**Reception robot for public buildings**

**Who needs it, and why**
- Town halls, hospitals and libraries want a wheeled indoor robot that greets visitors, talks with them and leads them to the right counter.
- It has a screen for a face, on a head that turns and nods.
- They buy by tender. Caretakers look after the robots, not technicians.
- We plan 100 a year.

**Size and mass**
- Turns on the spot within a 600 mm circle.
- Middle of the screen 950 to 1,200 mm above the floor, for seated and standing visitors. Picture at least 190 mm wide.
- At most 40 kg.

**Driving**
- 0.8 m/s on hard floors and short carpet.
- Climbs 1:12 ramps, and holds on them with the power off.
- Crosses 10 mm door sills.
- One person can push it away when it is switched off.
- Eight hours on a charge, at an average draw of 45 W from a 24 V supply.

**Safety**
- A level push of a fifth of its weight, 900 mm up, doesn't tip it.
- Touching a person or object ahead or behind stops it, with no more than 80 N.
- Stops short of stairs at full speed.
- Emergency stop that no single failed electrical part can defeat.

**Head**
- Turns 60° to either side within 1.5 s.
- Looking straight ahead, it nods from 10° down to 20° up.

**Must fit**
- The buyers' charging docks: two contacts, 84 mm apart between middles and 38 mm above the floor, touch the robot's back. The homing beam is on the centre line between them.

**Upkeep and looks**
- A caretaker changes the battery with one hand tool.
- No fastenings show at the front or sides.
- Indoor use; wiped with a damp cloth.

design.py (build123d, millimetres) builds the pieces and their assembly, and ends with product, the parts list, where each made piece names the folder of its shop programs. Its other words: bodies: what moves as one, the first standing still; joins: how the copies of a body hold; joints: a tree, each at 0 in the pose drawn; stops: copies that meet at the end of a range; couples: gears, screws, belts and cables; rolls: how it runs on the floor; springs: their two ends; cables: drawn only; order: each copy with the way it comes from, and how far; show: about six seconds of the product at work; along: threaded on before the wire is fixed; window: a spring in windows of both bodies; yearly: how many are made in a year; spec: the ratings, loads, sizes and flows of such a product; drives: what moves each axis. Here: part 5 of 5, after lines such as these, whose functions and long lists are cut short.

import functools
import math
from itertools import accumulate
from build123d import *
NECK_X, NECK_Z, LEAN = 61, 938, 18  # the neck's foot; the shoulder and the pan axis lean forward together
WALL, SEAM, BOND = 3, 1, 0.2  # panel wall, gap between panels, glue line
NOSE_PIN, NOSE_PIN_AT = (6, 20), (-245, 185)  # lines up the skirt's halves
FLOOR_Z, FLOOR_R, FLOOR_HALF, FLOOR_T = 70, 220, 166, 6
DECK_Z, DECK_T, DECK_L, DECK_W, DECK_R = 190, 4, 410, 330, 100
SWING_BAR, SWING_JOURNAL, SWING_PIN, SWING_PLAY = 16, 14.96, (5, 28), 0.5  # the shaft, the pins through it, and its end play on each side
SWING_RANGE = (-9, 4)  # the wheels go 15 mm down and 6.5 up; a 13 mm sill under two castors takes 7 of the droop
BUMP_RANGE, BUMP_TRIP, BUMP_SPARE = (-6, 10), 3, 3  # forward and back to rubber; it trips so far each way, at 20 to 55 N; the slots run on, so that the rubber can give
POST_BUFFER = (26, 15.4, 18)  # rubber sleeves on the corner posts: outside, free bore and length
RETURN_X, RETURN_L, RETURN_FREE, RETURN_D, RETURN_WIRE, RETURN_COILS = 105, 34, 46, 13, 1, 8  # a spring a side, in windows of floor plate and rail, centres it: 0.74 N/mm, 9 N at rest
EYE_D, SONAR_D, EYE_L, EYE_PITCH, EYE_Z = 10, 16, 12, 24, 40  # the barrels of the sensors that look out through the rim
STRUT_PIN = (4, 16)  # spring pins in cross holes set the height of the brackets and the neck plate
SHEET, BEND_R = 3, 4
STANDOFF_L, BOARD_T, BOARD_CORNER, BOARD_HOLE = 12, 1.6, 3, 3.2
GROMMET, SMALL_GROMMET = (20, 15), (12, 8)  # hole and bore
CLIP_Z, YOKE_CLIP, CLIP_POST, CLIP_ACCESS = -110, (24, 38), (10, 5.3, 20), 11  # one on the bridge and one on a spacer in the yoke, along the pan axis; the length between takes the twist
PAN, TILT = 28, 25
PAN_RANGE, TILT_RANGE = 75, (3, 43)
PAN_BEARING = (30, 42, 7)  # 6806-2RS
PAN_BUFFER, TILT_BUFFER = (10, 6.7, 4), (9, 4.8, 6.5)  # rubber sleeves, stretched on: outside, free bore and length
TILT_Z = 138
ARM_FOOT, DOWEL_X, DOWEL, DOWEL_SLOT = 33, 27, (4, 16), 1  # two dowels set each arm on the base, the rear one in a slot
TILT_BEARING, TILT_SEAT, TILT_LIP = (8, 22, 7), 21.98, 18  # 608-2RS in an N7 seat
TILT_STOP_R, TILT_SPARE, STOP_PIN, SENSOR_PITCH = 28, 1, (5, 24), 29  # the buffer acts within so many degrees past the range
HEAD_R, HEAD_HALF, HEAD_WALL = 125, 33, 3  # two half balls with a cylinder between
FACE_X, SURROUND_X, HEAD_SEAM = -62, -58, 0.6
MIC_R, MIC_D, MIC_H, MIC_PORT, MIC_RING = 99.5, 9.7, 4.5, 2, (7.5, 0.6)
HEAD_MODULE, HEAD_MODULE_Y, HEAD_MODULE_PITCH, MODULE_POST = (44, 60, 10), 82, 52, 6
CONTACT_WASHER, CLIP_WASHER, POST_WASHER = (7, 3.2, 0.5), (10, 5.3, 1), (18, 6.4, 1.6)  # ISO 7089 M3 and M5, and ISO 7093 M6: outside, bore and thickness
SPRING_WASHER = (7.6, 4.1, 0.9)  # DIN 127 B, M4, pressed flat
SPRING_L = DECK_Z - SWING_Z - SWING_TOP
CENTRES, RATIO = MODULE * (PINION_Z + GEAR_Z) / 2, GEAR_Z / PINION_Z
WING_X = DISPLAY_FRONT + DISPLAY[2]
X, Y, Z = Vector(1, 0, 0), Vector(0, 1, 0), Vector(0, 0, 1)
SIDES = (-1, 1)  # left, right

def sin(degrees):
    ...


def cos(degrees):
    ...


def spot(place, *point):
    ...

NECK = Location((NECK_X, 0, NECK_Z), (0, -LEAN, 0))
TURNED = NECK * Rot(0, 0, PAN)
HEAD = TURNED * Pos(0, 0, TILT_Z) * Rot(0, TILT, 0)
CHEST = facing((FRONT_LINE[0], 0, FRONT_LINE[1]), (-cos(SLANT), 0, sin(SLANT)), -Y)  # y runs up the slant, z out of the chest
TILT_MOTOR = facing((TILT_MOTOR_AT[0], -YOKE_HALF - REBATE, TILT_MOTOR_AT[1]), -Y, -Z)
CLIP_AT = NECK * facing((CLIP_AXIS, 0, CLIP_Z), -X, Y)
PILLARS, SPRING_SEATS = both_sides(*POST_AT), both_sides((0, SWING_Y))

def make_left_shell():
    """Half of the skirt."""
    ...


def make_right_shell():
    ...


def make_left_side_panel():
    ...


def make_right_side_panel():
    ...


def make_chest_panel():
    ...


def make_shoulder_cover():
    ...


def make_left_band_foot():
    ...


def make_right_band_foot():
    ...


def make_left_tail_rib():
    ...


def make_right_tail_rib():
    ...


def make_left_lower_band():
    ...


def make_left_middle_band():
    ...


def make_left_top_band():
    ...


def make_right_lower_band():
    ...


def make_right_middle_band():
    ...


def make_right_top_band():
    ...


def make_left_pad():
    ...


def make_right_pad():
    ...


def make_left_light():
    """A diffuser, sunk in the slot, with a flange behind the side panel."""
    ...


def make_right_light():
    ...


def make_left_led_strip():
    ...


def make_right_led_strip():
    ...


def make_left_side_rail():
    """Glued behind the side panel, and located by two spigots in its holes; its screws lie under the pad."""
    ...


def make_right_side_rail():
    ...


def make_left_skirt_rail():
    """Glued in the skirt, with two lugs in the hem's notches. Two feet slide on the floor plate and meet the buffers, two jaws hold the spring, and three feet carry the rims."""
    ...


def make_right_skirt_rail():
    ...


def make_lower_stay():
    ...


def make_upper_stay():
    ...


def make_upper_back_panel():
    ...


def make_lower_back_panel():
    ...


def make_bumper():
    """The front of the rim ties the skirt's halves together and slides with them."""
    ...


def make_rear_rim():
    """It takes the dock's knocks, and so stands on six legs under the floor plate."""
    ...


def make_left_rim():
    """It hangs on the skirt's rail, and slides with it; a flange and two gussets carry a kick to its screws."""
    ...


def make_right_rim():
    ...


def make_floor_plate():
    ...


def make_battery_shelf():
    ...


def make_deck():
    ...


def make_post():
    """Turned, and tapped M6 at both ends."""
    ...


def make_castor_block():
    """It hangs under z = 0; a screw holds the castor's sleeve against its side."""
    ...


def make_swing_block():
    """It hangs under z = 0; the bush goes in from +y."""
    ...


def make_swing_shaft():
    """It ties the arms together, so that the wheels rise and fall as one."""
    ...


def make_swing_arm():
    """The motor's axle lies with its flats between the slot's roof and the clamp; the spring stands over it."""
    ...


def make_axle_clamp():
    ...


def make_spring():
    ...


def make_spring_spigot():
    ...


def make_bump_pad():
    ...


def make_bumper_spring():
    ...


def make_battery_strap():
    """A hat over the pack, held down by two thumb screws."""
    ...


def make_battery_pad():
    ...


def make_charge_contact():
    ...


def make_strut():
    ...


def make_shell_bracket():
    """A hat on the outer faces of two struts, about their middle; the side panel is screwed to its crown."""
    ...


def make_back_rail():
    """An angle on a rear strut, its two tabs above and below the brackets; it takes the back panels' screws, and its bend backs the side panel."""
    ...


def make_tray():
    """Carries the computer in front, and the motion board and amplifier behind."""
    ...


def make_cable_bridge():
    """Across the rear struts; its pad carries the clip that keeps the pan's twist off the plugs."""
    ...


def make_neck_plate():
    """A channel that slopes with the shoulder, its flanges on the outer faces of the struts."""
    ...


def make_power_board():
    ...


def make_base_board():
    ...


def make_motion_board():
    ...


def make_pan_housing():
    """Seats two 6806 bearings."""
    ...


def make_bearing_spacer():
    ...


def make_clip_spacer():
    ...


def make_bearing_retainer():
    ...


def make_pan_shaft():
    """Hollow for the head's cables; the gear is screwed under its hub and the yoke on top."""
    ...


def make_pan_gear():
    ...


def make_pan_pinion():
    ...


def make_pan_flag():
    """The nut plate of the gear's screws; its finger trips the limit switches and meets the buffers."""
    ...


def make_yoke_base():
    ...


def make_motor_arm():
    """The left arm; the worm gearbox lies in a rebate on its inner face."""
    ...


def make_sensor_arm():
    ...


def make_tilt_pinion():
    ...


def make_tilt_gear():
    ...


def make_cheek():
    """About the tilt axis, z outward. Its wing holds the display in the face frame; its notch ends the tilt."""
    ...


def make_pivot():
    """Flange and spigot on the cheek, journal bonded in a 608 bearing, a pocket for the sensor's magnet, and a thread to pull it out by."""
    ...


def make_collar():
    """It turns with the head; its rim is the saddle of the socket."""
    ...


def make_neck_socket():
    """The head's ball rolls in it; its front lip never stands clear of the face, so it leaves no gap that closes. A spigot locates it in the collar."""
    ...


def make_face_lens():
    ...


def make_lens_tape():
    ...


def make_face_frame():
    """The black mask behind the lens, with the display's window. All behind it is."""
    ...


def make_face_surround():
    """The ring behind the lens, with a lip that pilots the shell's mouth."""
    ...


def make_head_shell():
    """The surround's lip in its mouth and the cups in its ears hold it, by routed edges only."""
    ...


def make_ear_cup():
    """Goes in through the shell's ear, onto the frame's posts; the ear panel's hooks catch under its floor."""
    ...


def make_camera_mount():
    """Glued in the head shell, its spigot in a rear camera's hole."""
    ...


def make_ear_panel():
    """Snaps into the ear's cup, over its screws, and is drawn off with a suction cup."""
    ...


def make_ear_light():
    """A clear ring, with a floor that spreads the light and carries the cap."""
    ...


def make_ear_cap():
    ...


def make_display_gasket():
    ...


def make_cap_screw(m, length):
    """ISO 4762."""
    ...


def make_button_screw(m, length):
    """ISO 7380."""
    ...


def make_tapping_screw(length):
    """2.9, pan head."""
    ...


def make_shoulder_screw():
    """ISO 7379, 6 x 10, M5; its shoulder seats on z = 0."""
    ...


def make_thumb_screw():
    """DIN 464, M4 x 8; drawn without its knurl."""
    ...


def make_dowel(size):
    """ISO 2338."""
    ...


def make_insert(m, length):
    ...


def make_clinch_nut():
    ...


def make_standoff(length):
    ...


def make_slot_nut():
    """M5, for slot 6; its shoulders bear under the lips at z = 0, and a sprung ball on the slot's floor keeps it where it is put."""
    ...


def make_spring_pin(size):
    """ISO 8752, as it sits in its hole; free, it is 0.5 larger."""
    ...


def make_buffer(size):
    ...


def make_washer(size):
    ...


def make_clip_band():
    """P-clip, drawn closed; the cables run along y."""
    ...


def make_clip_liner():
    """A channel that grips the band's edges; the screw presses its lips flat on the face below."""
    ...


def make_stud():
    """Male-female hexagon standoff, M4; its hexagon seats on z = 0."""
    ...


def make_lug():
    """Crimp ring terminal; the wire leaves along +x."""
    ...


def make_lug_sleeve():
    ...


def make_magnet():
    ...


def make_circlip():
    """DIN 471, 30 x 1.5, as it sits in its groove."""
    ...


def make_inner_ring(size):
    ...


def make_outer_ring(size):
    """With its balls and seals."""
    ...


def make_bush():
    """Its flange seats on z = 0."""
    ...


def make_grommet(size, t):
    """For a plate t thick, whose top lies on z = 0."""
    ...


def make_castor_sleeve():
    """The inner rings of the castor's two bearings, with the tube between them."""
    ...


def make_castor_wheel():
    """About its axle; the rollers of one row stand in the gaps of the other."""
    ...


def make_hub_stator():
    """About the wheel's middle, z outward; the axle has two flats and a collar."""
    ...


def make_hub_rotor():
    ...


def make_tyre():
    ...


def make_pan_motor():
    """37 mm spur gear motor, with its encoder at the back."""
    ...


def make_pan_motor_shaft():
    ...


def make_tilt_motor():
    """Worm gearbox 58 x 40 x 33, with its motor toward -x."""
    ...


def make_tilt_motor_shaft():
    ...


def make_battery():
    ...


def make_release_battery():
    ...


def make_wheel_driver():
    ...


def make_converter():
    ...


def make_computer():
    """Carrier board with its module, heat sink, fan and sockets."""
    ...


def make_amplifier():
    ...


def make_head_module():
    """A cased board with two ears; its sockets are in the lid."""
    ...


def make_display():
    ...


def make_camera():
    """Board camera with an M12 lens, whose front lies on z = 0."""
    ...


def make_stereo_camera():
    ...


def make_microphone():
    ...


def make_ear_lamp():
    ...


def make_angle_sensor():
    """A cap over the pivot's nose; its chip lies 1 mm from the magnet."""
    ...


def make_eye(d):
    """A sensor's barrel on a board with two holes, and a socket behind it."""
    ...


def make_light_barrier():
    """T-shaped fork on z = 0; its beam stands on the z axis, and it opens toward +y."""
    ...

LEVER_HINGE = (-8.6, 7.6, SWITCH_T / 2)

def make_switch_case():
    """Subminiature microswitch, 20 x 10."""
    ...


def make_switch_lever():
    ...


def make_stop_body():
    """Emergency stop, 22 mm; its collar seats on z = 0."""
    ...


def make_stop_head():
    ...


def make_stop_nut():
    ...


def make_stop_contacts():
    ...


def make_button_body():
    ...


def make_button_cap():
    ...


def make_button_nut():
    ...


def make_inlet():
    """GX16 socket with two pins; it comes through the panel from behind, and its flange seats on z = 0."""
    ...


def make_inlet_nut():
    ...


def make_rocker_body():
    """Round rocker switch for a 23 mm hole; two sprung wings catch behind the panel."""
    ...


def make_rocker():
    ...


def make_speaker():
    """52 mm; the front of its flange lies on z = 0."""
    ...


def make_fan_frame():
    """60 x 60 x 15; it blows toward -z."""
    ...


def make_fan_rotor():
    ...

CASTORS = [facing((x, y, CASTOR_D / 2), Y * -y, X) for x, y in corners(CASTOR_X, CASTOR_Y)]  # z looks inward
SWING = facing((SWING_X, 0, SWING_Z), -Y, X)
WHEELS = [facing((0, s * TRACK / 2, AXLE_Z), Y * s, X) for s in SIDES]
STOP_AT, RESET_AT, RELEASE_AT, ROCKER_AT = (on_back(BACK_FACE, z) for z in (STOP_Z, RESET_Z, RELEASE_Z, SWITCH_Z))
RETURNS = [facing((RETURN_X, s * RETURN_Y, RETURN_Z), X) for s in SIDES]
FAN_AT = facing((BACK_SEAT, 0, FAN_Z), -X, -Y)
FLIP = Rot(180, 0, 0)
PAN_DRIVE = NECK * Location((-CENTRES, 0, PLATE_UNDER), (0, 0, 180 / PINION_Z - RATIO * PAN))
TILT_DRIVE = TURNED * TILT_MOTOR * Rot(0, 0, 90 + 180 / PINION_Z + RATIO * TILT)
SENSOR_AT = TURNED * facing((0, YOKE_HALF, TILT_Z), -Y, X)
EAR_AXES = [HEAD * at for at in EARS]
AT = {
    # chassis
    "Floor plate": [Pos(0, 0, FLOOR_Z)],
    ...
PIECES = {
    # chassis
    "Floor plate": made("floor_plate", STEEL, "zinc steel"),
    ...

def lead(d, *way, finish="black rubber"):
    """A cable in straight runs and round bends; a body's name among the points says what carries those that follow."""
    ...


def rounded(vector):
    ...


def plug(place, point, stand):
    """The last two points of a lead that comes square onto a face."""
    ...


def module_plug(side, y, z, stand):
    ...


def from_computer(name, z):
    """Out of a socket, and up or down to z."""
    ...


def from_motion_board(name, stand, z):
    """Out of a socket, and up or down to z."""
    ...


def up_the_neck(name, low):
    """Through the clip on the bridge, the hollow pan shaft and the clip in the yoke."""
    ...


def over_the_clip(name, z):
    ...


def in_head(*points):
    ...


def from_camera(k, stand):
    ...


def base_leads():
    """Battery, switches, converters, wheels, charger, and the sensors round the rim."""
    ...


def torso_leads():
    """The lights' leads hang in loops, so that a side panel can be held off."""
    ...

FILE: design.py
def head_leads():
    """The face is plugged while it is held off: the leads of display, hub and rear cameras lie in loops in the back of the head."""
    return [
        lead(6, *from_computer("display", 775), (10, 30, 775), (96, 22, 745), *up_the_neck("display", -175), over_the_clip("display", 64), spot(TURNED, 80, 14, 90), spot(TURNED, 85, 13, 165), "head",
             *in_head((25, 12, 28), (WING_X + 5, 12, 28))),
        lead(4.5, *from_computer("hub", 785), (26, 40, 785), (112, 36, 750), *up_the_neck("hub", -165), over_the_clip("hub", 58), spot(TURNED, 70, 20, 66), spot(TURNED, 78, 52, 150), "head", *in_head((30, 64, 62), (-12, 68, 58)),
             *module_plug(1, -14, 14, 24)),
        lead(3.5, *from_motion_board("tilt", 110, 720), *up_the_neck("tilt", -165), over_the_clip("tilt", 52), spot(TURNED, 4, -12.5, 76), spot(TURNED, 4, -12.5, TILT_Z + 63), spot(TURNED * TILT_MOTOR, -97, -1.4, -16.5), finish="red rubber"),
        lead(3, *from_motion_board("angle", 125, 680), (132, 0, 730), *up_the_neck("angle", -160), over_the_clip("angle", 66), spot(TURNED, 6, 21, 90), spot(SENSOR_AT, 6, -10, 3)),
        lead(3, "head", *from_camera(0, 22), *in_head((-2, 80, 72)), *module_plug(1, 0, 14, 34)),
        lead(3, "head", *from_camera(1, 20), *in_head((60, -60, 85), (60, 60, 85), (45, 100, 40), (45, 100, -40), (20, 108, -10)), *module_plug(1, 14, 14, 44)),
        lead(3, "head", *from_camera(2, 20), *in_head((66, 68, -50), (10, 72, -80), (10, 96, -50)), *module_plug(1, 14, -12, 36)),
        lead(3, "head", *module_plug(0, 14, 14, 45)[::-1], *in_head((25, -60, 88), (25, 60, 88), (25, 76, 20)), *module_plug(1, -6, -2, 60)),
        lead(1.5, "head", *in_head((FACE_X + MIC_H, 0, MIC_R), (-28, 0, MIC_R), (-22, -78, 66)), *module_plug(0, 4, 16, 14)),
        lead(1.5, "head", *in_head((FACE_X + MIC_H, 0, -MIC_R), (-50, 0, -MIC_R), (-50, -62, -94), (-20, -82, -50)), *module_plug(0, 0, -16, 14)),
        lead(1.5, "head", *in_head((FACE_X + MIC_H, -HEAD_HALF - MIC_R, 0), (-46, -HEAD_HALF - MIC_R, 0), (-22, -120, 0)), *module_plug(0, -16, 0, 14)),
        lead(1.5, "head", *in_head((FACE_X + MIC_H, HEAD_HALF + MIC_R, 0), (-46, HEAD_HALF + MIC_R, 0), (-20, 118, 0), (-14, 112, 55), (-4, 50, 102), (-4, -50, 102), (-14, -90, 60)), *module_plug(0, -8, 16, 22)),
        # The lamps' leads go in with the face; their plugs are drawn out through the ears, and their loops fed back
        lead(2.5, "head", *plug(AT["Ear lamp"][0] * FLIP, (0, 0, 5), 22)[::-1], *in_head((20, -112, -55), (0, -96, -60)), *module_plug(0, -14, -12, 28)),
        lead(2.5, "head", *plug(AT["Ear lamp"][1] * FLIP, (0, 0, 5), 18)[::-1], *in_head((0, 118, -45), (30, 118, -45), (30, 116, 45), (8, 50, 102), (8, -50, 102), (0, -98, 60)), *module_plug(0, -16, 10, 36)),
    ]


# ================================================================ joins, joints and the order of assembly
def copies(*names):
    """Every copy of these pieces; a name that ends in a number is one copy."""
    return [c for n in names for c in ([f"{n}-{k + 1}" for k in range(len(AT[n]))] if n in AT else [n])]


def axis_of(at, way=Z):
    return (at * Pos(way)).position - at.position


def place_of(copy):
    name, k = copy.rsplit("-", 1)
    return AT[name][int(k) - 1]


def put(names, way, travel):
    return [{"put": copies(*names.split(", ")), "from": rounded(way), "travel": travel}]


def drive_in(*names, travel=40, way=Z):
    """Each copy along its own axis; those that point the same way share a step."""
    steps = {}
    for copy in copies(*names):
        steps.setdefault(tuple(v + 0 for v in rounded(axis_of(place_of(copy), way))), []).append(copy)
    return [{"put": group, "from": list(axis), "travel": travel} for axis, group in steps.items()]


def first(*names):
    return [{"put": copies(*names)}]


def group(name, steps, way, travel):
    """Built on the bench, and then put in as one."""
    return [{"group": name, "steps": steps}, {"put": [f"@{name}"], "from": rounded(way), "travel": travel}]


def share(name, k, of=2):
    """The copies of a piece that belong to one of several like sub-assemblies."""
    every = copies(name)
    return every[k * len(every) // of:(k + 1) * len(every) // of]


def joined(how, *pairs):
    """Each copy of the first piece with its share of the second."""
    return [[a, copies(hosts)[k * len(copies(hosts)) // len(copies(name))], how] for name, hosts in pairs for k, a in enumerate(copies(name))]


def hinge(name, on_body, at, way=Z, **more):
    return {"name": name, "type": "hinge", "on": on_body, "moves": name, "at": rounded(at.position), "axis": rounded(axis_of(at, way)), **more}


def slide(name, moves, at, way, span, **more):
    return {"name": name, "type": "slide", "on": "frame", "moves": moves, "at": rounded(at.position), "axis": rounded(axis_of(at, way)), "range": span, **more}


NECK_UP, HEAD_BACK, HEAD_RIGHT = axis_of(NECK), axis_of(HEAD, X), axis_of(HEAD, Y)
HANDS = list(enumerate(zip(SIDES, ("Left", "Right"))))
LEVERS = {f"limit switch lever {k}": (f"Limit switch-{k}", f"Limit switch lever-{k}") for k in (1, 2)}


def castor_unit(k):
    inward = axis_of(CASTORS[k])
    return group(f"castor {k + 1}", [*first(f"Castor block-{k + 1}"), *put(f"Castor sleeve-{k + 1}, Castor wheel-{k + 1}", inward, 20), *put(f"Castor axle screw-{k + 1}", inward, 70)], -Z, 120)


def swing_end(k, s, side):
    """Block, arm and pin on one end of the swing shaft."""
    return [
        *group(f"{side} swing block", [*first(f"Swing block-{k + 1}"), *drive_in(f"Swing bush-{k + 1}")], Y * s, 60),
        *put(f"Swing arm-{k + 1}", Y * s, 40), *drive_in(f"Swing pin-{k + 1}", f"Spring spigot-{k + 1}"), *drive_in(f"Spigot screw-{k + 1}"),
    ]


def hub_motor(k):
    return [*put(f"Hub motor stator-{k + 1}, Hub motor rotor-{k + 1}, Tyre-{k + 1}", -Z, 180), *put(f"Axle clamp-{k + 1}", -Z, 100), *drive_in(*share("Clamp screw", k), travel=100)]


def skirt_unit(k, s, side):
    inside = -Y * s
    return group(f"{side.lower()} skirt", [
        *first(f"{side} shell"),
        *group(f"{side.lower()} skirt rail", [*first(f"{side} skirt rail"), *drive_in(*copies("Guide insert", "Skirt insert")[k::2], travel=50)], inside, 260),
        *put(f"Bumper spring-{k + 1}", inside, 260), *put(f"{side} band foot", inside, 260), *put(f"{side} tail rib", inside, 260),
        *(put("Nose pin", inside, 30) + drive_in("Rib insert")) * (s < 0),
    ], Y * s, 280)


def band_unit(s, side):
    return group(f"{side.lower()} band", [*first(f"{side} lower band"), *put(f"{side} middle band", Y * s, 200), *put(f"{side} top band", Y * s, 200)], Y * s, 280)


def eye_screws(*eyes):
    """The two screws of each of these sensors."""
    every = copies("Drop sensor", "Sonar", "Dock receiver")
    return [screw for eye in eyes for screw in share("Sensor screw", every.index(eye), len(every))]


def fit_eyes(*eyes):
    return [*[{"put": [eye], "path": [rounded(axis_of(place_of(eye), way)) for way in (Z * -(EYE_L + 1), Y * -40)]} for eye in eyes], *drive_in(*eye_screws(*eyes), travel=12)]


def out_of_the_back(names, lift):
    return [{"put": copies(*names.split(", ")), "path": [[0, 0, lift], [220, 0, 0]]}]


FRONT_EYES, SIDE_EYES = copies("Drop sensor")[:2] + copies("Sonar")[:2], copies("Drop sensor")[2:4]


def ear_unit(k):
    out = axis_of(EAR_AXES[k])
    return group(f"ear {k + 1}", [*first(f"Ear panel-{k + 1}"), *put(f"Ear light-{k + 1}", out, 20), *put(f"Ear cap-{k + 1}", out, 20), *put(f"Ear lamp-{k + 1}", -out, 30)], out, 40)


ORDER = [
    *first("Floor plate"),
    *drive_in("Floor grommet", "Bump pad"), *put("Battery shelf", -Z, 80), *drive_in("Shelf screw", travel=80),
    *[step for k in range(4) for step in castor_unit(k)], *drive_in("Castor screw", travel=80),
    *group("swing axle", [*first("Swing shaft"), *[step for k, (s, side) in HANDS for step in swing_end(k, s, side.lower())]], -Z, 130), *drive_in("Swing block screw", travel=60),
    *hub_motor(0), *hub_motor(1),
    *drive_in("Wheel driver", "Converter", "Bumper sensor", travel=100), *drive_in("Driver screw", "Converter screw", "Bumper sensor screw", travel=100),
    *drive_in(*copies("Post")[:len(PILLARS)], travel=120), *drive_in("Floor screw", travel=80), *drive_in("Post buffer", "Suspension spring", travel=130),
    *group("deck", [
        *first("Deck"), *put("Deck standoff", -Z, 20), *drive_in("Strap nut", "Spigot nut", "Deck grommet"), *drive_in("Power board", "Base board", "Release battery"), *drive_in("Deck board screw"),
        *drive_in(*share("Spring spigot", 1)), *drive_in(*share("Spigot screw", 1)), *drive_in("Strut", *copies("Post")[len(PILLARS):]), *drive_in("Strut screw", *share("Post screw", 0)),
    ], Z, 40),
    *drive_in("Deck screw"),
    *put("Slot nut", Z, 480), *drive_in("Strut pin"),
    *[step for k in range(4) for step in group(f"bracket {k + 1}", [*first(f"Shell bracket-{k + 1}"), *drive_in(f"Bracket nut-{k + 1}", travel=60)], Y * SIDES[k // 2], 120)],
    *drive_in("Bracket screw", travel=70),
    *[step for k, (s, side) in HANDS for step in group(f"{side.lower()} back rail", [*first(f"Back rail-{k + 1}"), *drive_in(*share("Back rail nut", k), travel=20)], Y * s, 130)],
    *drive_in("Back rail screw", travel=70),
    *group("tray", [
        *first("Tray"), *drive_in("Tray standoff", way=-Z), *drive_in("Tray grommet"), *drive_in("Computer", "Motion board", "Amplifier"), *drive_in("Board screw"),
    ], -X, 160),
    *drive_in("Tray screw", travel=60),
    *group("pan unit", [
        *first("Neck plate"), *drive_in("Neck plate nut", travel=20), *drive_in("Neck plate grommet"),
        *put("Pan motor, Pan motor shaft", -NECK_UP, 140), *drive_in("Pan motor screw"), *drive_in("Pan pinion"),
        *group("pan housing", [*first("Pan housing"), *put("Pan bearing inner ring-1, Pan bearing outer ring-1", NECK_UP, 40), *drive_in("Bearing spacer")], -NECK_UP, 130),
        # The upper bearing lies on the anvil, and the shaft is pressed into it through the retainer; for the lower one the anvil passes the housing's lip
        *group("pan spindle", [
            *first("Pan bearing inner ring-2", "Pan bearing outer ring-2"),
            *group("retainer", [
                *first("Bearing retainer"), *drive_in("Pan stop screw"), *drive_in("Pan buffer"),
                *[step for k in (1, 2) for step in put(f"Limit switch-{k}, Limit switch lever-{k}", NECK_UP, 30)], *drive_in("Limit switch screw"),
            ], NECK_UP, 40),
            *group("pan shaft", [*first("Pan shaft"), *put("Pan gear", -NECK_UP, 60), *put("Pan flag", -NECK_UP, 60), *drive_in("Pan gear screw", travel=50)], NECK_UP, 70),
        ], NECK_UP, 70),
        *drive_in("Housing screw", travel=120), *put("Clip spacer", -NECK_UP, 90), *put("Circlip", -NECK_UP, 90),
    ], Z, 90),
    *drive_in("Neck plate screw"),
    *group("cable bridge", [*first("Cable bridge"), *drive_in("Clip insert"), *put("Cable clip-1, Cable clip liner-1", axis_of(CLIP_AT), 40), *drive_in("Clip washer-1"), *drive_in("Clip screw")], X, 80), *drive_in("Bridge screw"),
    *[step for k, (s, side) in HANDS for step in skirt_unit(k, s, side)], *drive_in("Guide screw", travel=80), *drive_in("Rib screw", travel=140),
    *[step for _, (s, side) in HANDS for step in band_unit(s, side)], *drive_in("Post washer", travel=20), *drive_in("Band screw", "Band leg screw", *share("Post screw", 1), travel=120),
    *group("chest", [
        *first("Chest panel"), *put("Lower stay", -axis_of(CHEST), 60),
        *group("stereo camera", [*first("Upper stay"), *drive_in("Stereo camera"), *drive_in("Stereo camera screw", travel=90)], -axis_of(CHEST), 60),
    ], axis_of(CHEST), 240),
    *drive_in("Chest screw", travel=140),
    *[step for k, (s, side) in HANDS for step in group(f"{side.lower()} side", [
        *first(f"{side} side panel"), *[step for piece in ("side rail", "light", "LED strip") for step in put(f"{side} {piece}", -Y * s, 180)], *drive_in(*share("Pad grommet", k)),
    ], Y * s, 220)],
    *drive_in("Side panel screw", travel=110), *drive_in("Left pad", "Right pad", travel=110),
    *put("Shoulder cover", Z, 120), *drive_in("Cover screw", travel=60),
    *group("collar", [*first("Collar"), *drive_in("Collar insert", travel=110), *drive_in("Neck socket")], NECK_UP, 30),
    *group("yoke", [
        *first("Yoke base"), *drive_in("Arm dowel", travel=20),
        *group("motor arm", [*first("Motor arm"), *put("Tilt bearing inner ring-1, Tilt bearing outer ring-1", -HEAD_RIGHT, 20)], -HEAD_RIGHT, 20),
        *group("sensor arm", [
            *first("Sensor arm"), *put("Tilt bearing inner ring-2, Tilt bearing outer ring-2", HEAD_RIGHT, 20), *drive_in("Tilt stop pin"), *drive_in("Tilt buffer"),
            *drive_in("Angle sensor"), *drive_in("Angle sensor screw"),
        ], HEAD_RIGHT, 20),
        *drive_in("Arm screw"),
    ], NECK_UP, 110),
    *drive_in("Yoke screw", "Collar screw", travel=160),
    {"put": copies("Yoke clip post"), "path": [rounded(HEAD_RIGHT * -16), rounded(NECK_UP * 140)]},
    *put("Cable clip-2, Cable clip liner-2", NECK_UP, 140), *drive_in("Clip washer-2", travel=80), *drive_in("Yoke clip screw", travel=80),
    {"put": copies("Tilt motor", "Tilt motor shaft"), "path": [rounded(HEAD_RIGHT * 16), rounded(NECK_UP * 90)]},
    *drive_in("Tilt motor screw"), *drive_in("Tilt pinion"),
    {"group": "head shell", "steps": [*first("Head shell"), *drive_in("Camera mount", way=-Z), *drive_in("Camera-2", "Camera-3", way=-Z), *drive_in(*copies("Camera screw")[2:], travel=30)]},
    *put("@head shell", NECK_UP, 220),
    *group("face", [
        *first("Face frame"), *drive_in("Wing insert", "Ear insert"), *put("Face surround", HEAD_BACK, 60), *drive_in("Lens tape"), *drive_in("Face lens"),
        *drive_in("Microphone", "Display gasket", way=-Z, travel=60), *drive_in("Display", way=-Z, travel=60), *put("Camera-1", HEAD_BACK, 60), *drive_in(*share("Camera screw", 0, 3)),
        *group("left cheek", [
            *first("Cheek-1"), *drive_in(*share("Module standoff", 0), way=-Z), *put("Tilt gear", HEAD_RIGHT, 20), *drive_in("Thread-locked gear screw", travel=100),
        ], HEAD_BACK, 60),
        *group("right cheek", [*first("Cheek-2"), *drive_in(*share("Module standoff", 1), way=-Z)], HEAD_BACK, 60),
        *drive_in("Wing screw", travel=100), *drive_in("Speech module", "USB hub", travel=100), *drive_in("Module screw", travel=100),
    ], axis_of(HEAD, Vector(-cos(6), 0, sin(6))), 200),
    *drive_in("Pivot-1", travel=130), *group("right pivot", [*first("Pivot-2"), *put("Sensor magnet", -HEAD_RIGHT, 10)], HEAD_RIGHT, 130), *drive_in("Pivot screw", travel=110),
    *drive_in("Ear cup"), *drive_in("Ear screw"), *ear_unit(0), *ear_unit(1),
    *group("rear rim", [
        *first("Rear rim"), *[step for k in (1, 2) for step in group(f"contact {k}", [*first(f"Charge contact-{k}"), *drive_in(f"Terminal standoff-{k}")], X, 40)],
        *drive_in("Contact washer"), *drive_in("Contact screw"), *fit_eyes("Drop sensor-5", "Drop sensor-6", "Dock receiver-1"),
        *[step for k in (1, 2) for step in put(f"Ring terminal-{k}, Ring terminal sleeve-{k}", -X, 50)], *drive_in("Terminal washer"), *drive_in("Terminal screw"),
    ], -Z, 80),
    *[step for k, (_, side) in HANDS for step in group(f"{side.lower()} rim", [*first(f"{side} rim"), *fit_eyes(f"Drop sensor-{k + 3}")], -Z, 80)],
    *group("bumper", [*first("Bumper"), *fit_eyes(*FRONT_EYES)], -Z, 80), *drive_in("Rim screw", "Skirt screw", travel=80),
    *out_of_the_back("Battery", 240), {"group": "strap", "steps": [*first("Battery strap"), *put("Battery pad", -Z, 90)]}, *out_of_the_back("@strap", 115), *out_of_the_back("Strap screw", 130),
    *group("lower back", [
        *first("Lower back panel"), *put("Main switch, Main switch rocker", X, 70), *put("Charging inlet", -X, 70), *put("Charging inlet nut", X, 40),
        *put("Fan frame, Fan rotor", -X, 120), *drive_in("Fan screw", travel=120), *fit_eyes("Sonar-3"),
    ], X, 120),
    *group("upper back", [
        *first("Upper back panel"), *put("Emergency stop body, Emergency stop head", X, 30), *put("Emergency stop nut", -X, 130), *put("Emergency stop contacts", -X, 130),
        *[step for use in ("Reset", "Release") for step in put(f"{use} body, {use} button", X, 50) + put(f"{use} nut", -X, 130)],
        *put("Loudspeaker", -X, 120), *drive_in("Loudspeaker screw", travel=120),
    ], X, 120),
    *drive_in("Back panel screw", travel=60),
]

JOINS = [
    *joined("press", ("Swing bush", "Swing block"), ("Swing pin", "Swing arm"), ("Swing pin", "Swing shaft"), ("Spigot nut", "Deck"),
            ("Deck standoff", "Deck"), ("Tray standoff", "Tray"), ("Bracket nut", "Shell bracket"), ("Neck plate nut", "Neck plate"),
            ("Pan bearing outer ring", "Pan housing"), ("Pan bearing inner ring", "Pan shaft"), ("Pan buffer", "Pan stop screw"), ("Module standoff", "Cheek"), ("Clip insert", "Cable bridge"),
            ("Tilt bearing outer ring-1", "Motor arm"), ("Tilt bearing outer ring-2", "Sensor arm"),
            ("Strap nut", "Deck"), ("Back rail nut", "Back rail"), ("Arm dowel", "Yoke base"),
            ("Tilt stop pin", "Sensor arm"), ("Tilt buffer", "Tilt stop pin"), ("Collar insert", "Collar"), ("Wing insert", "Face frame"), ("Ear insert", "Face frame")),
    *[[insert, f"{side} skirt rail-1", "press"] for k, (_, side) in HANDS for insert in copies("Guide insert", "Skirt insert")[k::2]],
    *[[insert, f"Left {piece}-1", "press"] for end, piece in enumerate(("band foot", "tail rib")) for insert in share("Rib insert", end)],
    *[[buffer, f"Post-{k}", "press"] for buffer, k in zip(copies("Post buffer"), (1, 2, 5, 6))],
    *[[pin, strut, "press"] for k, strut in enumerate(copies("Strut")[::2] + copies("Strut")[1::2]) for pin in share("Strut pin", k, 4)],
    *joined("snap", ("Floor grommet", "Floor plate"), ("Deck grommet", "Deck"), ("Tray grommet", "Tray"), ("Neck plate grommet", "Neck plate"), ("Circlip", "Pan shaft"),
            ("Ear panel", "Ear cup"), ("Main switch", "Lower back panel")),
    *[[grommet, f"{side} {piece}-1", "snap"] for k, (_, side) in HANDS for grommet in share("Pad grommet", k) for piece in ("side panel", "pad")],
    # self-adhesive
    *joined("glue", ("Bump pad", "Floor plate"), ("Release battery", "Deck"), ("Battery pad", "Battery strap"), ("Lens tape", "Face frame"), ("Face lens", "Lens tape"), ("Display gasket", "Face frame"),
            ("Left LED strip", "Left light"), ("Right LED strip", "Right light")),
    # retaining compound
    *joined("glue", ("Pan pinion", "Pan motor shaft"), ("Tilt pinion", "Tilt motor shaft"), ("Sensor magnet", "Pivot-2")),
    # medium-strength retaining compound, which the pivot's puller thread overcomes
    *joined("glue", ("Tilt bearing inner ring", "Pivot")),
    # methacrylate adhesive
    *joined("glue", ("Neck socket", "Collar"), ("Face surround", "Face frame"), ("Microphone", "Face frame"), ("Camera mount", "Head shell"),
            ("Ear lamp", "Ear panel"), ("Ear light", "Ear panel"), ("Ear cap", "Ear light"), ("Lower stay", "Chest panel"), ("Upper stay", "Chest panel"), ("Nose pin", "Left band foot")),
    *joined("glue", *[(f"{side} {piece}", f"{side} {host}") for _, (_, side) in HANDS for piece, host in (
        ("band foot", "shell"), ("skirt rail", "shell"), ("tail rib", "shell"), ("middle band", "lower band"), ("top band", "middle band"), ("light", "side panel"), ("side rail", "side panel"))]),
]

BODIES = {
    "frame": copies("Floor plate"),
    "skirt": copies(*[f"{side} {piece}" for _, (_, side) in HANDS for piece in ("shell", "skirt rail", "band foot", "tail rib", "rim")], "Nose pin", "Guide insert", "Guide screw", "Skirt insert", "Skirt screw",
                    "Rib insert", "Rib screw", "Bumper", *FRONT_EYES, *SIDE_EYES, *eye_screws(*FRONT_EYES, *SIDE_EYES)),
    "neck": copies("Pan shaft", "Pan gear", "Pan flag", "Pan gear screw", "Clip spacer", "Circlip", "Pan bearing inner ring", "Collar", "Neck socket", "Collar insert", "Collar screw", "Yoke base", "Yoke screw",
                   "Motor arm", "Sensor arm", "Arm screw", "Arm dowel", "Tilt bearing outer ring", "Tilt motor", "Tilt motor screw", "Angle sensor", "Angle sensor screw", "Tilt stop pin", "Tilt buffer",
                   "Cable clip-2", "Cable clip liner-2", "Clip washer-2", "Yoke clip post", "Yoke clip screw"),
    "head": copies("Tilt bearing inner ring", "Cheek", "Tilt gear", "Thread-locked gear screw", "Pivot", "Pivot screw", "Sensor magnet", "Face frame", "Lens tape", "Face lens", "Face surround", "Wing insert",
                   "Wing screw", "Display gasket", "Display", "Microphone", "Camera", "Camera screw", "Speech module", "USB hub", "Module screw", "Head shell", "Camera mount", "Ear insert",
                   "Ear screw", "Ear lamp", "Ear panel", "Ear light", "Ear cap", "Module standoff", "Ear cup"),
    "pan pinion": copies("Pan pinion", "Pan motor shaft"),
    "tilt pinion": copies("Tilt pinion", "Tilt motor shaft"),
    "axle": copies("Swing shaft", "Swing arm", "Swing pin", "Axle clamp", "Clamp screw", "Hub motor stator", *share("Spring spigot", 0), *share("Spigot screw", 0)),
    **{f"{side.lower()} wheel": share("Hub motor rotor", k) + share("Tyre", k) for k, (_, side) in HANDS},
    **{f"castor wheel {k}": [f"Castor wheel-{k}"] for k in range(1, 5)},
    **{name: [lever] for name, (_, lever) in LEVERS.items()},
    "stop head": copies("Emergency stop head"),
    "reset button": copies("Reset button"),
    "release button": copies("Release button"),
    "main switch": copies("Main switch rocker"),
    "fan": copies("Fan rotor"),
}

JOINTS = [
    {**hinge("pan", "frame", NECK, range=[-PAN_RANGE - PAN, PAN_RANGE - PAN]), "moves": "neck"},  # the working range; at start-up it goes on to a limit switch to find its zero
    {**hinge("tilt", "neck", HEAD, Y, range=[a - TILT for a in TILT_RANGE]), "moves": "head"},
    hinge("pan pinion", "frame", PAN_DRIVE),
    hinge("tilt pinion", "neck", TILT_DRIVE, -Z),
    {**hinge("suspension", "frame", SWING, range=SWING_RANGE), "moves": "axle"},
    slide("bumper", "skirt", RETURNS[0], Z, BUMP_RANGE),
    *[hinge(f"{side.lower()} wheel", "axle", WHEELS[k], Z * s) for k, (s, side) in HANDS],
    *[hinge(f"castor wheel {k}", "frame", Pos(at.position), Y) for k, at in enumerate(CASTORS, 1)],
    # The switches' levers and the push buttons aren't held, but sprung back inside their units
    *[hinge(name, "frame", place_of(case) * Pos(LEVER_HINGE), -Z, range=[0, 10.5], holds_by=[case, lever]) for name, (case, lever) in LEVERS.items()],
    slide("emergency stop", "stop head", STOP_AT, -Z, [0, 5], holds_by=copies("Emergency stop body", "Emergency stop head")),
    slide("reset", "reset button", RESET_AT, -Z, [0, 2.5], holds_by=copies("Reset body", "Reset button")),
    slide("release", "release button", RELEASE_AT, -Z, [0, 2.5], holds_by=copies("Release body", "Release button")),
    hinge("main switch", "frame", ROCKER_AT, -X, range=[0, 20], holds_by=copies("Main switch", "Main switch rocker")),
    hinge("fan", "frame", FAN_AT),
]


if __name__ == "__main__":
    assembly = Compound(children=[
        *[at * make_floor_plate() for at in AT["Floor plate"]],  # Floor plate
        *[at * make_castor_block() for at in AT["Castor block"]],  # Castor block
        *[at * make_castor_sleeve() for at in AT["Castor sleeve"]],  # Castor sleeve
        *[at * make_castor_wheel() for at in AT["Castor wheel"]],  # Castor wheel
        *[at * make_cap_screw(8, 60) for at in AT["Castor axle screw"]],  # Castor axle screw
        *[at * make_cap_screw(6, 35) for at in AT["Castor screw"]],  # Castor screw
        *[at * make_post() for at in AT["Post"]],  # Post
        *[at * make_buffer(POST_BUFFER) for at in AT["Post buffer"]],  # Post buffer
        *[at * make_bump_pad() for at in AT["Bump pad"]],  # Bump pad
        *[at * make_spring() for at in AT["Suspension spring"]],  # Suspension spring
        *[at * make_cap_screw(6, 16) for at in AT["Floor screw"]],  # Floor screw
        *[at * make_swing_block() for at in AT["Swing block"]],  # Swing block
        *[at * make_bush() for at in AT["Swing bush"]],  # Swing bush
        *[at * make_cap_screw(6, 20) for at in AT["Swing block screw"]],  # Swing block screw
        *[at * make_swing_shaft() for at in AT["Swing shaft"]],  # Swing shaft
        *[at * make_swing_arm() for at in AT["Swing arm"]],  # Swing arm
        *[at * make_spring_pin(SWING_PIN) for at in AT["Swing pin"]],  # Swing pin
        *[at * make_spring_spigot() for at in AT["Spring spigot"]],  # Spring spigot
        *[at * make_cap_screw(4, 16) for at in AT["Spigot screw"]],  # Spigot screw
        *[at * make_clinch_nut() for at in AT["Spigot nut"]],  # Spigot nut
        *[at * make_axle_clamp() for at in AT["Axle clamp"]],  # Axle clamp
        *[at * make_cap_screw(5, 16) for at in AT["Clamp screw"]],  # Clamp screw
        *[at * make_hub_stator() for at in AT["Hub motor stator"]],  # Hub motor stator
        *[at * make_hub_rotor() for at in AT["Hub motor rotor"]],  # Hub motor rotor
        *[at * make_tyre() for at in AT["Tyre"]],  # Tyre
        *[at * make_release_battery() for at in AT["Release battery"]],  # Release battery
        *[at * make_battery() for at in AT["Battery"]],  # Battery
        *[at * make_battery_pad() for at in AT["Battery pad"]],  # Battery pad
        *[at * make_battery_strap() for at in AT["Battery strap"]],  # Battery strap
        *[at * make_thumb_screw() for at in AT["Strap screw"]],  # Strap screw
        *[at * make_clinch_nut() for at in AT["Strap nut"]],  # Strap nut
        *[at * make_battery_shelf() for at in AT["Battery shelf"]],  # Battery shelf
        *[at * make_button_screw(5, 8) for at in AT["Shelf screw"]],  # Shelf screw
        *[at * make_grommet(GROMMET, FLOOR_T) for at in AT["Floor grommet"]],  # Floor grommet
        *[at * make_eye(EYE_D) for at in AT["Drop sensor"]],  # Drop sensor
        *[at * make_eye(SONAR_D) for at in AT["Sonar"]],  # Sonar
        *[at * make_eye(EYE_D) for at in AT["Dock receiver"]],  # Dock receiver
        *[at * make_tapping_screw(9.5) for at in AT["Sensor screw"]],  # Sensor screw
        *[at * make_light_barrier() for at in AT["Bumper sensor"]],  # Bumper sensor
        *[at * make_button_screw(3, 8) for at in AT["Bumper sensor screw"]],  # Bumper sensor screw
        *[at * make_bumper_spring() for at in AT["Bumper spring"]],  # Bumper spring
        *[at * make_deck() for at in AT["Deck"]],  # Deck
        *[at * make_cap_screw(6, 16) for at in AT["Deck screw"]],  # Deck screw
        *[at * make_washer(POST_WASHER) for at in AT["Post washer"]],  # Post washer
        *[at * make_cap_screw(6, 16) for at in AT["Post screw"]],  # Post screw
        *[at * make_grommet(GROMMET, DECK_T) for at in AT["Deck grommet"]],  # Deck grommet
        *[at * make_standoff(STANDOFF_L) for at in AT["Deck standoff"]],  # Deck standoff
        *[at * make_power_board() for at in AT["Power board"]],  # Power board
        *[at * make_base_board() for at in AT["Base board"]],  # Base board
        *[at * make_button_screw(3, 6) for at in AT["Deck board screw"]],  # Deck board screw
        *[at * make_wheel_driver() for at in AT["Wheel driver"]],  # Wheel driver
        *[at * make_button_screw(4, 10) for at in AT["Driver screw"]],  # Driver screw
        *[at * make_converter() for at in AT["Converter"]],  # Converter
        *[at * make_button_screw(4, 8) for at in AT["Converter screw"]],  # Converter screw
        *[at * make_strut() for at in AT["Strut"]],  # Strut
        *[at * make_cap_screw(5, 16) for at in AT["Strut screw"]],  # Strut screw
        *[at * make_spring_pin(STRUT_PIN) for at in AT["Strut pin"]],  # Strut pin
        *[at * make_slot_nut() for at in AT["Slot nut"]],  # Slot nut
        *[at * make_shell_bracket() for at in AT["Shell bracket"]],  # Shell bracket
        *[at * make_clinch_nut() for at in AT["Bracket nut"]],  # Bracket nut
        *[at * make_button_screw(5, 8) for at in AT["Bracket screw"]],  # Bracket screw
        *[at * make_back_rail() for at in AT["Back rail"]],  # Back rail
        *[at * make_clinch_nut() for at in AT["Back rail nut"]],  # Back rail nut
        *[at * make_button_screw(5, 8) for at in AT["Back rail screw"]],  # Back rail screw
        *[at * make_tray() for at in AT["Tray"]],  # Tray
        *[at * make_button_screw(5, 8) for at in AT["Tray screw"]],  # Tray screw
        *[at * make_standoff(STANDOFF_L) for at in AT["Tray standoff"]],  # Tray standoff
        *[at * make_grommet(GROMMET, SHEET) for at in AT["Tray grommet"]],  # Tray grommet
        *[at * make_computer() for at in AT["Computer"]],  # Computer
        *[at * make_motion_board() for at in AT["Motion board"]],  # Motion board
        *[at * make_amplifier() for at in AT["Amplifier"]],  # Amplifier
        *[at * make_button_screw(3, 6) for at in AT["Board screw"]],  # Board screw
        *[at * make_cable_bridge() for at in AT["Cable bridge"]],  # Cable bridge
        *[at * make_button_screw(5, 10) for at in AT["Bridge screw"]],  # Bridge screw
        *[at * make_clip_band() for at in AT["Cable clip"]],  # Cable clip
        *[at * make_clip_liner() for at in AT["Cable clip liner"]],  # Cable clip liner
        *[at * make_insert(5, 8) for at in AT["Clip insert"]],  # Clip insert
        *[at * make_washer(CLIP_WASHER) for at in AT["Clip washer"]],  # Clip washer
        *[at * make_button_screw(5, 10) for at in AT["Clip screw"]],  # Clip screw
        *[at * make_neck_plate() for at in AT["Neck plate"]],  # Neck plate
        *[at * make_clinch_nut() for at in AT["Neck plate nut"]],  # Neck plate nut
        *[at * make_grommet(SMALL_GROMMET, SHEET) for at in AT["Neck plate grommet"]],  # Neck plate grommet
        *[at * make_button_screw(5, 8) for at in AT["Neck plate screw"]],  # Neck plate screw
        *[at * make_pan_housing() for at in AT["Pan housing"]],  # Pan housing
        *[at * make_inner_ring(PAN_BEARING) for at in AT["Pan bearing inner ring"]],  # Pan bearing inner ring
        *[at * make_outer_ring(PAN_BEARING) for at in AT["Pan bearing outer ring"]],  # Pan bearing outer ring
        *[at * make_bearing_spacer() for at in AT["Bearing spacer"]],  # Bearing spacer
        *[at * make_bearing_retainer() for at in AT["Bearing retainer"]],  # Bearing retainer
        *[at * make_cap_screw(4, 12) for at in AT["Housing screw"]],  # Housing screw
        *[at * make_pan_motor() for at in AT["Pan motor"]],  # Pan motor
        *[at * make_pan_motor_shaft() for at in AT["Pan motor shaft"]],  # Pan motor shaft
        *[at * make_pan_pinion() for at in AT["Pan pinion"]],  # Pan pinion
        *[at * make_button_screw(3, 6) for at in AT["Pan motor screw"]],  # Pan motor screw
        *[at * make_switch_case() for at in AT["Limit switch"]],  # Limit switch
        *[at * make_switch_lever() for at in AT["Limit switch lever"]],  # Limit switch lever
        *[at * make_cap_screw(2, 10) for at in AT["Limit switch screw"]],  # Limit switch screw
        *[at * make_cap_screw(4, 6) for at in AT["Pan stop screw"]],  # Pan stop screw
        *[at * make_buffer(PAN_BUFFER) for at in AT["Pan buffer"]],  # Pan buffer
        *[at * make_pan_shaft() for at in AT["Pan shaft"]],  # Pan shaft
        *[at * make_pan_gear() for at in AT["Pan gear"]],  # Pan gear
        *[at * make_pan_flag() for at in AT["Pan flag"]],  # Pan flag
        *[at * make_cap_screw(4, 25) for at in AT["Pan gear screw"]],  # Pan gear screw
        *[at * make_clip_spacer() for at in AT["Clip spacer"]],  # Clip spacer
        *[at * make_circlip() for at in AT["Circlip"]],  # Circlip
        *[at * make_collar() for at in AT["Collar"]],  # Collar
        *[at * make_neck_socket() for at in AT["Neck socket"]],  # Neck socket
        *[at * make_insert(3, 5) for at in AT["Collar insert"]],  # Collar insert
        *[at * make_cap_screw(3, 16) for at in AT["Collar screw"]],  # Collar screw
        *[at * make_yoke_base() for at in AT["Yoke base"]],  # Yoke base
        *[at * make_cap_screw(4, 16) for at in AT["Yoke screw"]],  # Yoke screw
        *[at * make_motor_arm() for at in AT["Motor arm"]],  # Motor arm
        *[at * make_sensor_arm() for at in AT["Sensor arm"]],  # Sensor arm
        *[at * make_cap_screw(5, 16) for at in AT["Arm screw"]],  # Arm screw
        *[at * make_dowel(DOWEL) for at in AT["Arm dowel"]],  # Arm dowel
        *[at * make_inner_ring(TILT_BEARING) for at in AT["Tilt bearing inner ring"]],  # Tilt bearing inner ring
        *[at * make_outer_ring(TILT_BEARING) for at in AT["Tilt bearing outer ring"]],  # Tilt bearing outer ring
        *[at * make_tilt_motor() for at in AT["Tilt motor"]],  # Tilt motor
        *[at * make_tilt_motor_shaft() for at in AT["Tilt motor shaft"]],  # Tilt motor shaft
        *[at * make_tilt_pinion() for at in AT["Tilt pinion"]],  # Tilt pinion
        *[at * make_button_screw(4, 8) for at in AT["Tilt motor screw"]],  # Tilt motor screw
        *[at * make_angle_sensor() for at in AT["Angle sensor"]],  # Angle sensor
        *[at * make_button_screw(3, 6) for at in AT["Angle sensor screw"]],  # Angle sensor screw
        *[at * make_spring_pin(STOP_PIN) for at in AT["Tilt stop pin"]],  # Tilt stop pin
        *[at * make_buffer(TILT_BUFFER) for at in AT["Tilt buffer"]],  # Tilt buffer
        *[at * make_washer(CLIP_POST) for at in AT["Yoke clip post"]],  # Yoke clip post
        *[at * make_cap_screw(5, 30) for at in AT["Yoke clip screw"]],  # Yoke clip screw
        *[at * make_cheek() for at in AT["Cheek"]],  # Cheek
        *[at * make_tilt_gear() for at in AT["Tilt gear"]],  # Tilt gear
        *[at * make_cap_screw(4, 10) for at in AT["Thread-locked gear screw"]],  # Thread-locked gear screw
        *[at * make_pivot() for at in AT["Pivot"]],  # Pivot
        *[at * make_button_screw(3, 6) for at in AT["Pivot screw"]],  # Pivot screw
        *[at * make_magnet() for at in AT["Sensor magnet"]],  # Sensor magnet
        *[at * make_face_frame() for at in AT["Face frame"]],  # Face frame
        *[at * make_lens_tape() for at in AT["Lens tape"]],  # Lens tape
        *[at * make_face_lens() for at in AT["Face lens"]],  # Face lens
        *[at * make_face_surround() for at in AT["Face surround"]],  # Face surround
        *[at * make_insert(3, 5) for at in AT["Wing insert"]],  # Wing insert
        *[at * make_cap_screw(3, 8) for at in AT["Wing screw"]],  # Wing screw
        *[at * make_display_gasket() for at in AT["Display gasket"]],  # Display gasket
        *[at * make_display() for at in AT["Display"]],  # Display
        *[at * make_microphone() for at in AT["Microphone"]],  # Microphone
        *[at * make_camera() for at in AT["Camera"]],  # Camera
        *[at * make_tapping_screw(9.5) for at in AT["Camera screw"]],  # Camera screw
        *[at * make_head_module() for at in AT["Speech module"]],  # Speech module
        *[at * make_head_module() for at in AT["USB hub"]],  # USB hub
        *[at * make_standoff(MODULE_POST) for at in AT["Module standoff"]],  # Module standoff
        *[at * make_button_screw(3, 8) for at in AT["Module screw"]],  # Module screw
        *[at * make_head_shell() for at in AT["Head shell"]],  # Head shell
        *[at * make_camera_mount() for at in AT["Camera mount"]],  # Camera mount
        *[at * make_ear_cup() for at in AT["Ear cup"]],  # Ear cup
        *[at * make_insert(3, 5) for at in AT["Ear insert"]],  # Ear insert
        *[at * make_cap_screw(3, 8) for at in AT["Ear screw"]],  # Ear screw
        *[at * make_ear_lamp() for at in AT["Ear lamp"]],  # Ear lamp
        *[at * make_ear_panel() for at in AT["Ear panel"]],  # Ear panel
        *[at * make_ear_light() for at in AT["Ear light"]],  # Ear light
        *[at * make_ear_cap() for at in AT["Ear cap"]],  # Ear cap
        *[at * make_left_shell() for at in AT["Left shell"]],  # Left shell
        *[at * make_left_band_foot() for at in AT["Left band foot"]],  # Left band foot
        *[at * make_left_lower_band() for at in AT["Left lower band"]],  # Left lower band
        *[at * make_left_middle_band() for at in AT["Left middle band"]],  # Left middle band
        *[at * make_left_top_band() for at in AT["Left top band"]],  # Left top band
        *[at * make_left_skirt_rail() for at in AT["Left skirt rail"]],  # Left skirt rail
        *[at * make_left_tail_rib() for at in AT["Left tail rib"]],  # Left tail rib
        *[at * make_left_light() for at in AT["Left light"]],  # Left light
        *[at * make_left_led_strip() for at in AT["Left LED strip"]],  # Left LED strip
        *[at * make_left_side_panel() for at in AT["Left side panel"]],  # Left side panel
        *[at * make_left_side_rail() for at in AT["Left side rail"]],  # Left side rail
        *[at * make_left_pad() for at in AT["Left pad"]],  # Left pad
        *[at * make_left_rim() for at in AT["Left rim"]],  # Left rim
        *[at * make_right_shell() for at in AT["Right shell"]],  # Right shell
        *[at * make_right_band_foot() for at in AT["Right band foot"]],  # Right band foot
        *[at * make_right_lower_band() for at in AT["Right lower band"]],  # Right lower band
        *[at * make_right_middle_band() for at in AT["Right middle band"]],  # Right middle band
        *[at * make_right_top_band() for at in AT["Right top band"]],  # Right top band
        *[at * make_right_skirt_rail() for at in AT["Right skirt rail"]],  # Right skirt rail
        *[at * make_right_tail_rib() for at in AT["Right tail rib"]],  # Right tail rib
        *[at * make_right_light() for at in AT["Right light"]],  # Right light
        *[at * make_right_led_strip() for at in AT["Right LED strip"]],  # Right LED strip
        *[at * make_right_side_panel() for at in AT["Right side panel"]],  # Right side panel
        *[at * make_right_side_rail() for at in AT["Right side rail"]],  # Right side rail
        *[at * make_right_pad() for at in AT["Right pad"]],  # Right pad
        *[at * make_right_rim() for at in AT["Right rim"]],  # Right rim
        *[at * make_grommet(SMALL_GROMMET, WALL) for at in AT["Pad grommet"]],  # Pad grommet
        *[at * make_dowel(NOSE_PIN) for at in AT["Nose pin"]],  # Nose pin
        *[at * make_insert(4, 8) for at in AT["Rib insert"]],  # Rib insert
        *[at * make_cap_screw(4, 12) for at in AT["Rib screw"]],  # Rib screw
        *[at * make_insert(5, 8) for at in AT["Guide insert"]],  # Guide insert
        *[at * make_shoulder_screw() for at in AT["Guide screw"]],  # Guide screw
        *[at * make_insert(4, 8) for at in AT["Skirt insert"]],  # Skirt insert
        *[at * make_cap_screw(4, 12) for at in AT["Skirt screw"]],  # Skirt screw
        *[at * make_cap_screw(4, 10) for at in AT["Band screw"]],  # Band screw
        *[at * make_button_screw(5, 10) for at in AT["Band leg screw"]],  # Band leg screw
        *[at * make_cap_screw(4, 10) for at in AT["Side panel screw"]],  # Side panel screw
        *[at * make_chest_panel() for at in AT["Chest panel"]],  # Chest panel
        *[at * make_lower_stay() for at in AT["Lower stay"]],  # Lower stay
        *[at * make_upper_stay() for at in AT["Upper stay"]],  # Upper stay
        *[at * make_button_screw(5, 10) for at in AT["Chest screw"]],  # Chest screw
        *[at * make_stereo_camera() for at in AT["Stereo camera"]],  # Stereo camera
        *[at * make_cap_screw(3, 10) for at in AT["Stereo camera screw"]],  # Stereo camera screw
        *[at * make_shoulder_cover() for at in AT["Shoulder cover"]],  # Shoulder cover
        *[at * make_cap_screw(4, 10) for at in AT["Cover screw"]],  # Cover screw
        *[at * make_upper_back_panel() for at in AT["Upper back panel"]],  # Upper back panel
        *[at * make_lower_back_panel() for at in AT["Lower back panel"]],  # Lower back panel
        *[at * make_cap_screw(4, 10) for at in AT["Back panel screw"]],  # Back panel screw
        *[at * make_stop_body() for at in AT["Emergency stop body"]],  # Emergency stop body
        *[at * make_stop_head() for at in AT["Emergency stop head"]],  # Emergency stop head
        *[at * make_stop_nut() for at in AT["Emergency stop nut"]],  # Emergency stop nut
        *[at * make_stop_contacts() for at in AT["Emergency stop contacts"]],  # Emergency stop contacts
        *[at * make_button_body() for at in AT["Reset body"]],  # Reset body
        *[at * make_button_cap() for at in AT["Reset button"]],  # Reset button
        *[at * make_button_nut() for at in AT["Reset nut"]],  # Reset nut
        *[at * make_button_body() for at in AT["Release body"]],  # Release body
        *[at * make_button_cap() for at in AT["Release button"]],  # Release button
        *[at * make_button_nut() for at in AT["Release nut"]],  # Release nut
        *[at * make_rocker_body() for at in AT["Main switch"]],  # Main switch
        *[at * make_rocker() for at in AT["Main switch rocker"]],  # Main switch rocker
        *[at * make_inlet() for at in AT["Charging inlet"]],  # Charging inlet
        *[at * make_inlet_nut() for at in AT["Charging inlet nut"]],  # Charging inlet nut
        *[at * make_speaker() for at in AT["Loudspeaker"]],  # Loudspeaker
        *[at * make_tapping_screw(9.5) for at in AT["Loudspeaker screw"]],  # Loudspeaker screw
        *[at * make_fan_frame() for at in AT["Fan frame"]],  # Fan frame
        *[at * make_fan_rotor() for at in AT["Fan rotor"]],  # Fan rotor
        *[at * make_tapping_screw(25) for at in AT["Fan screw"]],  # Fan screw
        *[at * make_bumper() for at in AT["Bumper"]],  # Bumper
        *[at * make_rear_rim() for at in AT["Rear rim"]],  # Rear rim
        *[at * make_cap_screw(4, 12) for at in AT["Rim screw"]],  # Rim screw
        *[at * make_charge_contact() for at in AT["Charge contact"]],  # Charge contact
        *[at * make_washer(CONTACT_WASHER) for at in AT["Contact washer"]],  # Contact washer
        *[at * make_cap_screw(3, 10) for at in AT["Contact screw"]],  # Contact screw
        *[at * make_stud() for at in AT["Terminal standoff"]],  # Terminal standoff
        *[at * make_lug() for at in AT["Ring terminal"]],  # Ring terminal
        *[at * make_lug_sleeve() for at in AT["Ring terminal sleeve"]],  # Ring terminal sleeve
        *[at * make_washer(SPRING_WASHER) for at in AT["Terminal washer"]],  # Terminal washer
        *[at * make_button_screw(4, 8) for at in AT["Terminal screw"]],  # Terminal screw
    ])

product = {
    "name": "Reception service robot",
    "yearly": 100,
    "pieces": PIECES,
    "bodies": BODIES,
    "joins": JOINS,
    "joints": JOINTS,
    "stops": [
        *[{"joint": "suspension", "at": at, "between": [f"Swing arm-{k + 1}", share("Bump pad", end)[k]]} for k in range(2) for end, at in enumerate(SWING_RANGE)],
        *[{"joint": "bumper", "at": at, "between": [f"{side} skirt rail-1", share("Post buffer", end)[k]]} for k, (_, side) in HANDS for end, at in enumerate(BUMP_RANGE[::-1])],
    ],
    "couples": [{"follows": f"{axis.lower()} pinion", "drive": axis.lower(), "ratio": -RATIO, "between": [f"{axis} pinion-1", f"{axis} gear-1"]} for axis in ("Pan", "Tilt")],
    "springs": [
        *[{"copy": f"Suspension spring-{k}", "from": ["axle", [x, y, DECK_Z - SPRING_L]], "to": ["frame", [x, y, DECK_Z]]} for k, (x, y) in enumerate(SPRING_SEATS, 1)],
        *[{"copy": f"Bumper spring-{k}", "from": ["frame", rounded(at.position)], "to": ["skirt", rounded(spot(at, 0, 0, RETURN_L))], "window": True} for k, at in enumerate(RETURNS, 1)],
    ],
    "drives": [
        *[{"joint": f"{side.lower()} wheel", "by": [f"Hub motor stator-{k + 1}", f"Hub motor rotor-{k + 1}"], "rated": 5, "peak": 12, "speed": 570, "brake": True} for k, (_, side) in HANDS],
        {"joint": "pan", "by": copies("Pan motor", "Pan motor shaft"), "rated": 2, "peak": 4, "speed": 70},
        {"joint": "tilt", "by": copies("Tilt motor", "Tilt motor shaft"), "rated": 4.8, "peak": 7, "speed": 60},
    ],
    "rolls": {"along": [-1, 0, 0], "wheels": [["left wheel", "Tyre-1"], ["right wheel", "Tyre-2"], *[[f"castor wheel {k}", f"Castor wheel-{k}"] for k in range(1, 5)]]},
    # Battery rail: the pack, 24 V, 16 A at most, through the power board's 20 A fuse and the main switch. The dock's two contacts, or a charger on the inlet in the back,
    #   charge it through a 5 A fuse and diodes. Under 21.9 V the power board sheds the control and computer rails, and so leaves the pack a reserve for the release button.
    # Drive rail: 24 V, 15 A, from the battery rail through two relays in series, each with its coil behind a contact of its own of the emergency stop.
    #   After the reset button, the base board proves both open by the voltages behind them, closes the first, precharges through 22 ohms, and then closes the second.
    #   It feeds the wheel driver (15 A a channel; one lead to each hub motor, with phases, Hall sensors and encoder) and the right converter.
    # Control rail: 24 V, 2 A, from the battery rail to the base board, which stays on after a stop. It reads the voltages of pack and charger, and its 5 V regulator (1 A) feeds
    #   six drop sensors, three sonars, the dock receiver and two bumper sensors, each on a lead of its own. A drop, a bump or a broken lead trips a latch, which opens the wheel
    #   driver's quick-stop input without the controller; a watchdog opens it too, and drops the relays and the brakes, 0.1 s after the controller hangs.
    #   Within 0.5 m of what its sonars or cameras see, the robot slows to 0.15 m/s; a stop then takes 7 mm, which the skirt still has left when it trips.
    # Brakes: 24 V, 0.3 A each, through the first stop contact and a relay behind the second, so that either applies them, as does a dead supply: 0.2 m from full speed, and
    #   3 N m a wheel against the 1.1 of a 1:12 ramp. The release button, fed from before the main switch by pack, inlet or its own battery, each through a diode, lifts them while it is held, for pushing by hand.
    #   A relay on the power board, its coil on the battery rail behind the main switch, cuts the button's supply while that switch is on. The pack charges the button's battery through a resistor and a diode.
    # Neck rail: 12 V, 5 A, from the right converter to the motion board. Its two bridges drive the pan motor (2 A at most) and the tilt motor (3 A).
    #   Its 5 V regulator (2 A) feeds the pan encoder, tilt angle sensor, limit switches and side lights, each on a lead of its own.
    # Computer rail: 12 V, 5 A, from the battery rail through the left converter to computer and amplifier (two loudspeakers); it stays on after a stop.
    #   The computer feeds fan and display (12 V), and stereo camera and USB hub (5 V); it talks to wheel driver, base board and motion board by RS-485.
    #   The hub feeds the head's three cameras and the speech module, and this the four microphones and both ear lamps.
    # Ground: a lead with ring lugs ties the power board's plated hole to the floor plate. Leads of several cores are drawn as one, without their plugs
    "cables": base_leads() + torso_leads() + head_leads(),
    "order": ORDER,
    "show": [
        {"move": {"roll": 400, "pan": -PAN, "tilt": LEAN - TILT}, "seconds": 1.5},
        {"light": True, "move": {"pan": -PAN - 55, "tilt": TILT_RANGE[1] - TILT - 3}, "seconds": 1.5},
        {"move": {"tilt": TILT_RANGE[0] - TILT + 2}, "seconds": 0.8},
        {"move": {"pan": 55 - PAN, "tilt": 5}, "seconds": 1.7},
        {"move": {"roll": 0, "pan": 0, "tilt": 0}, "seconds": 1.5},
    ],
    "spec": {"grams": 30000, "volts": 24, "watts": 45, "run_hours": 8},
}
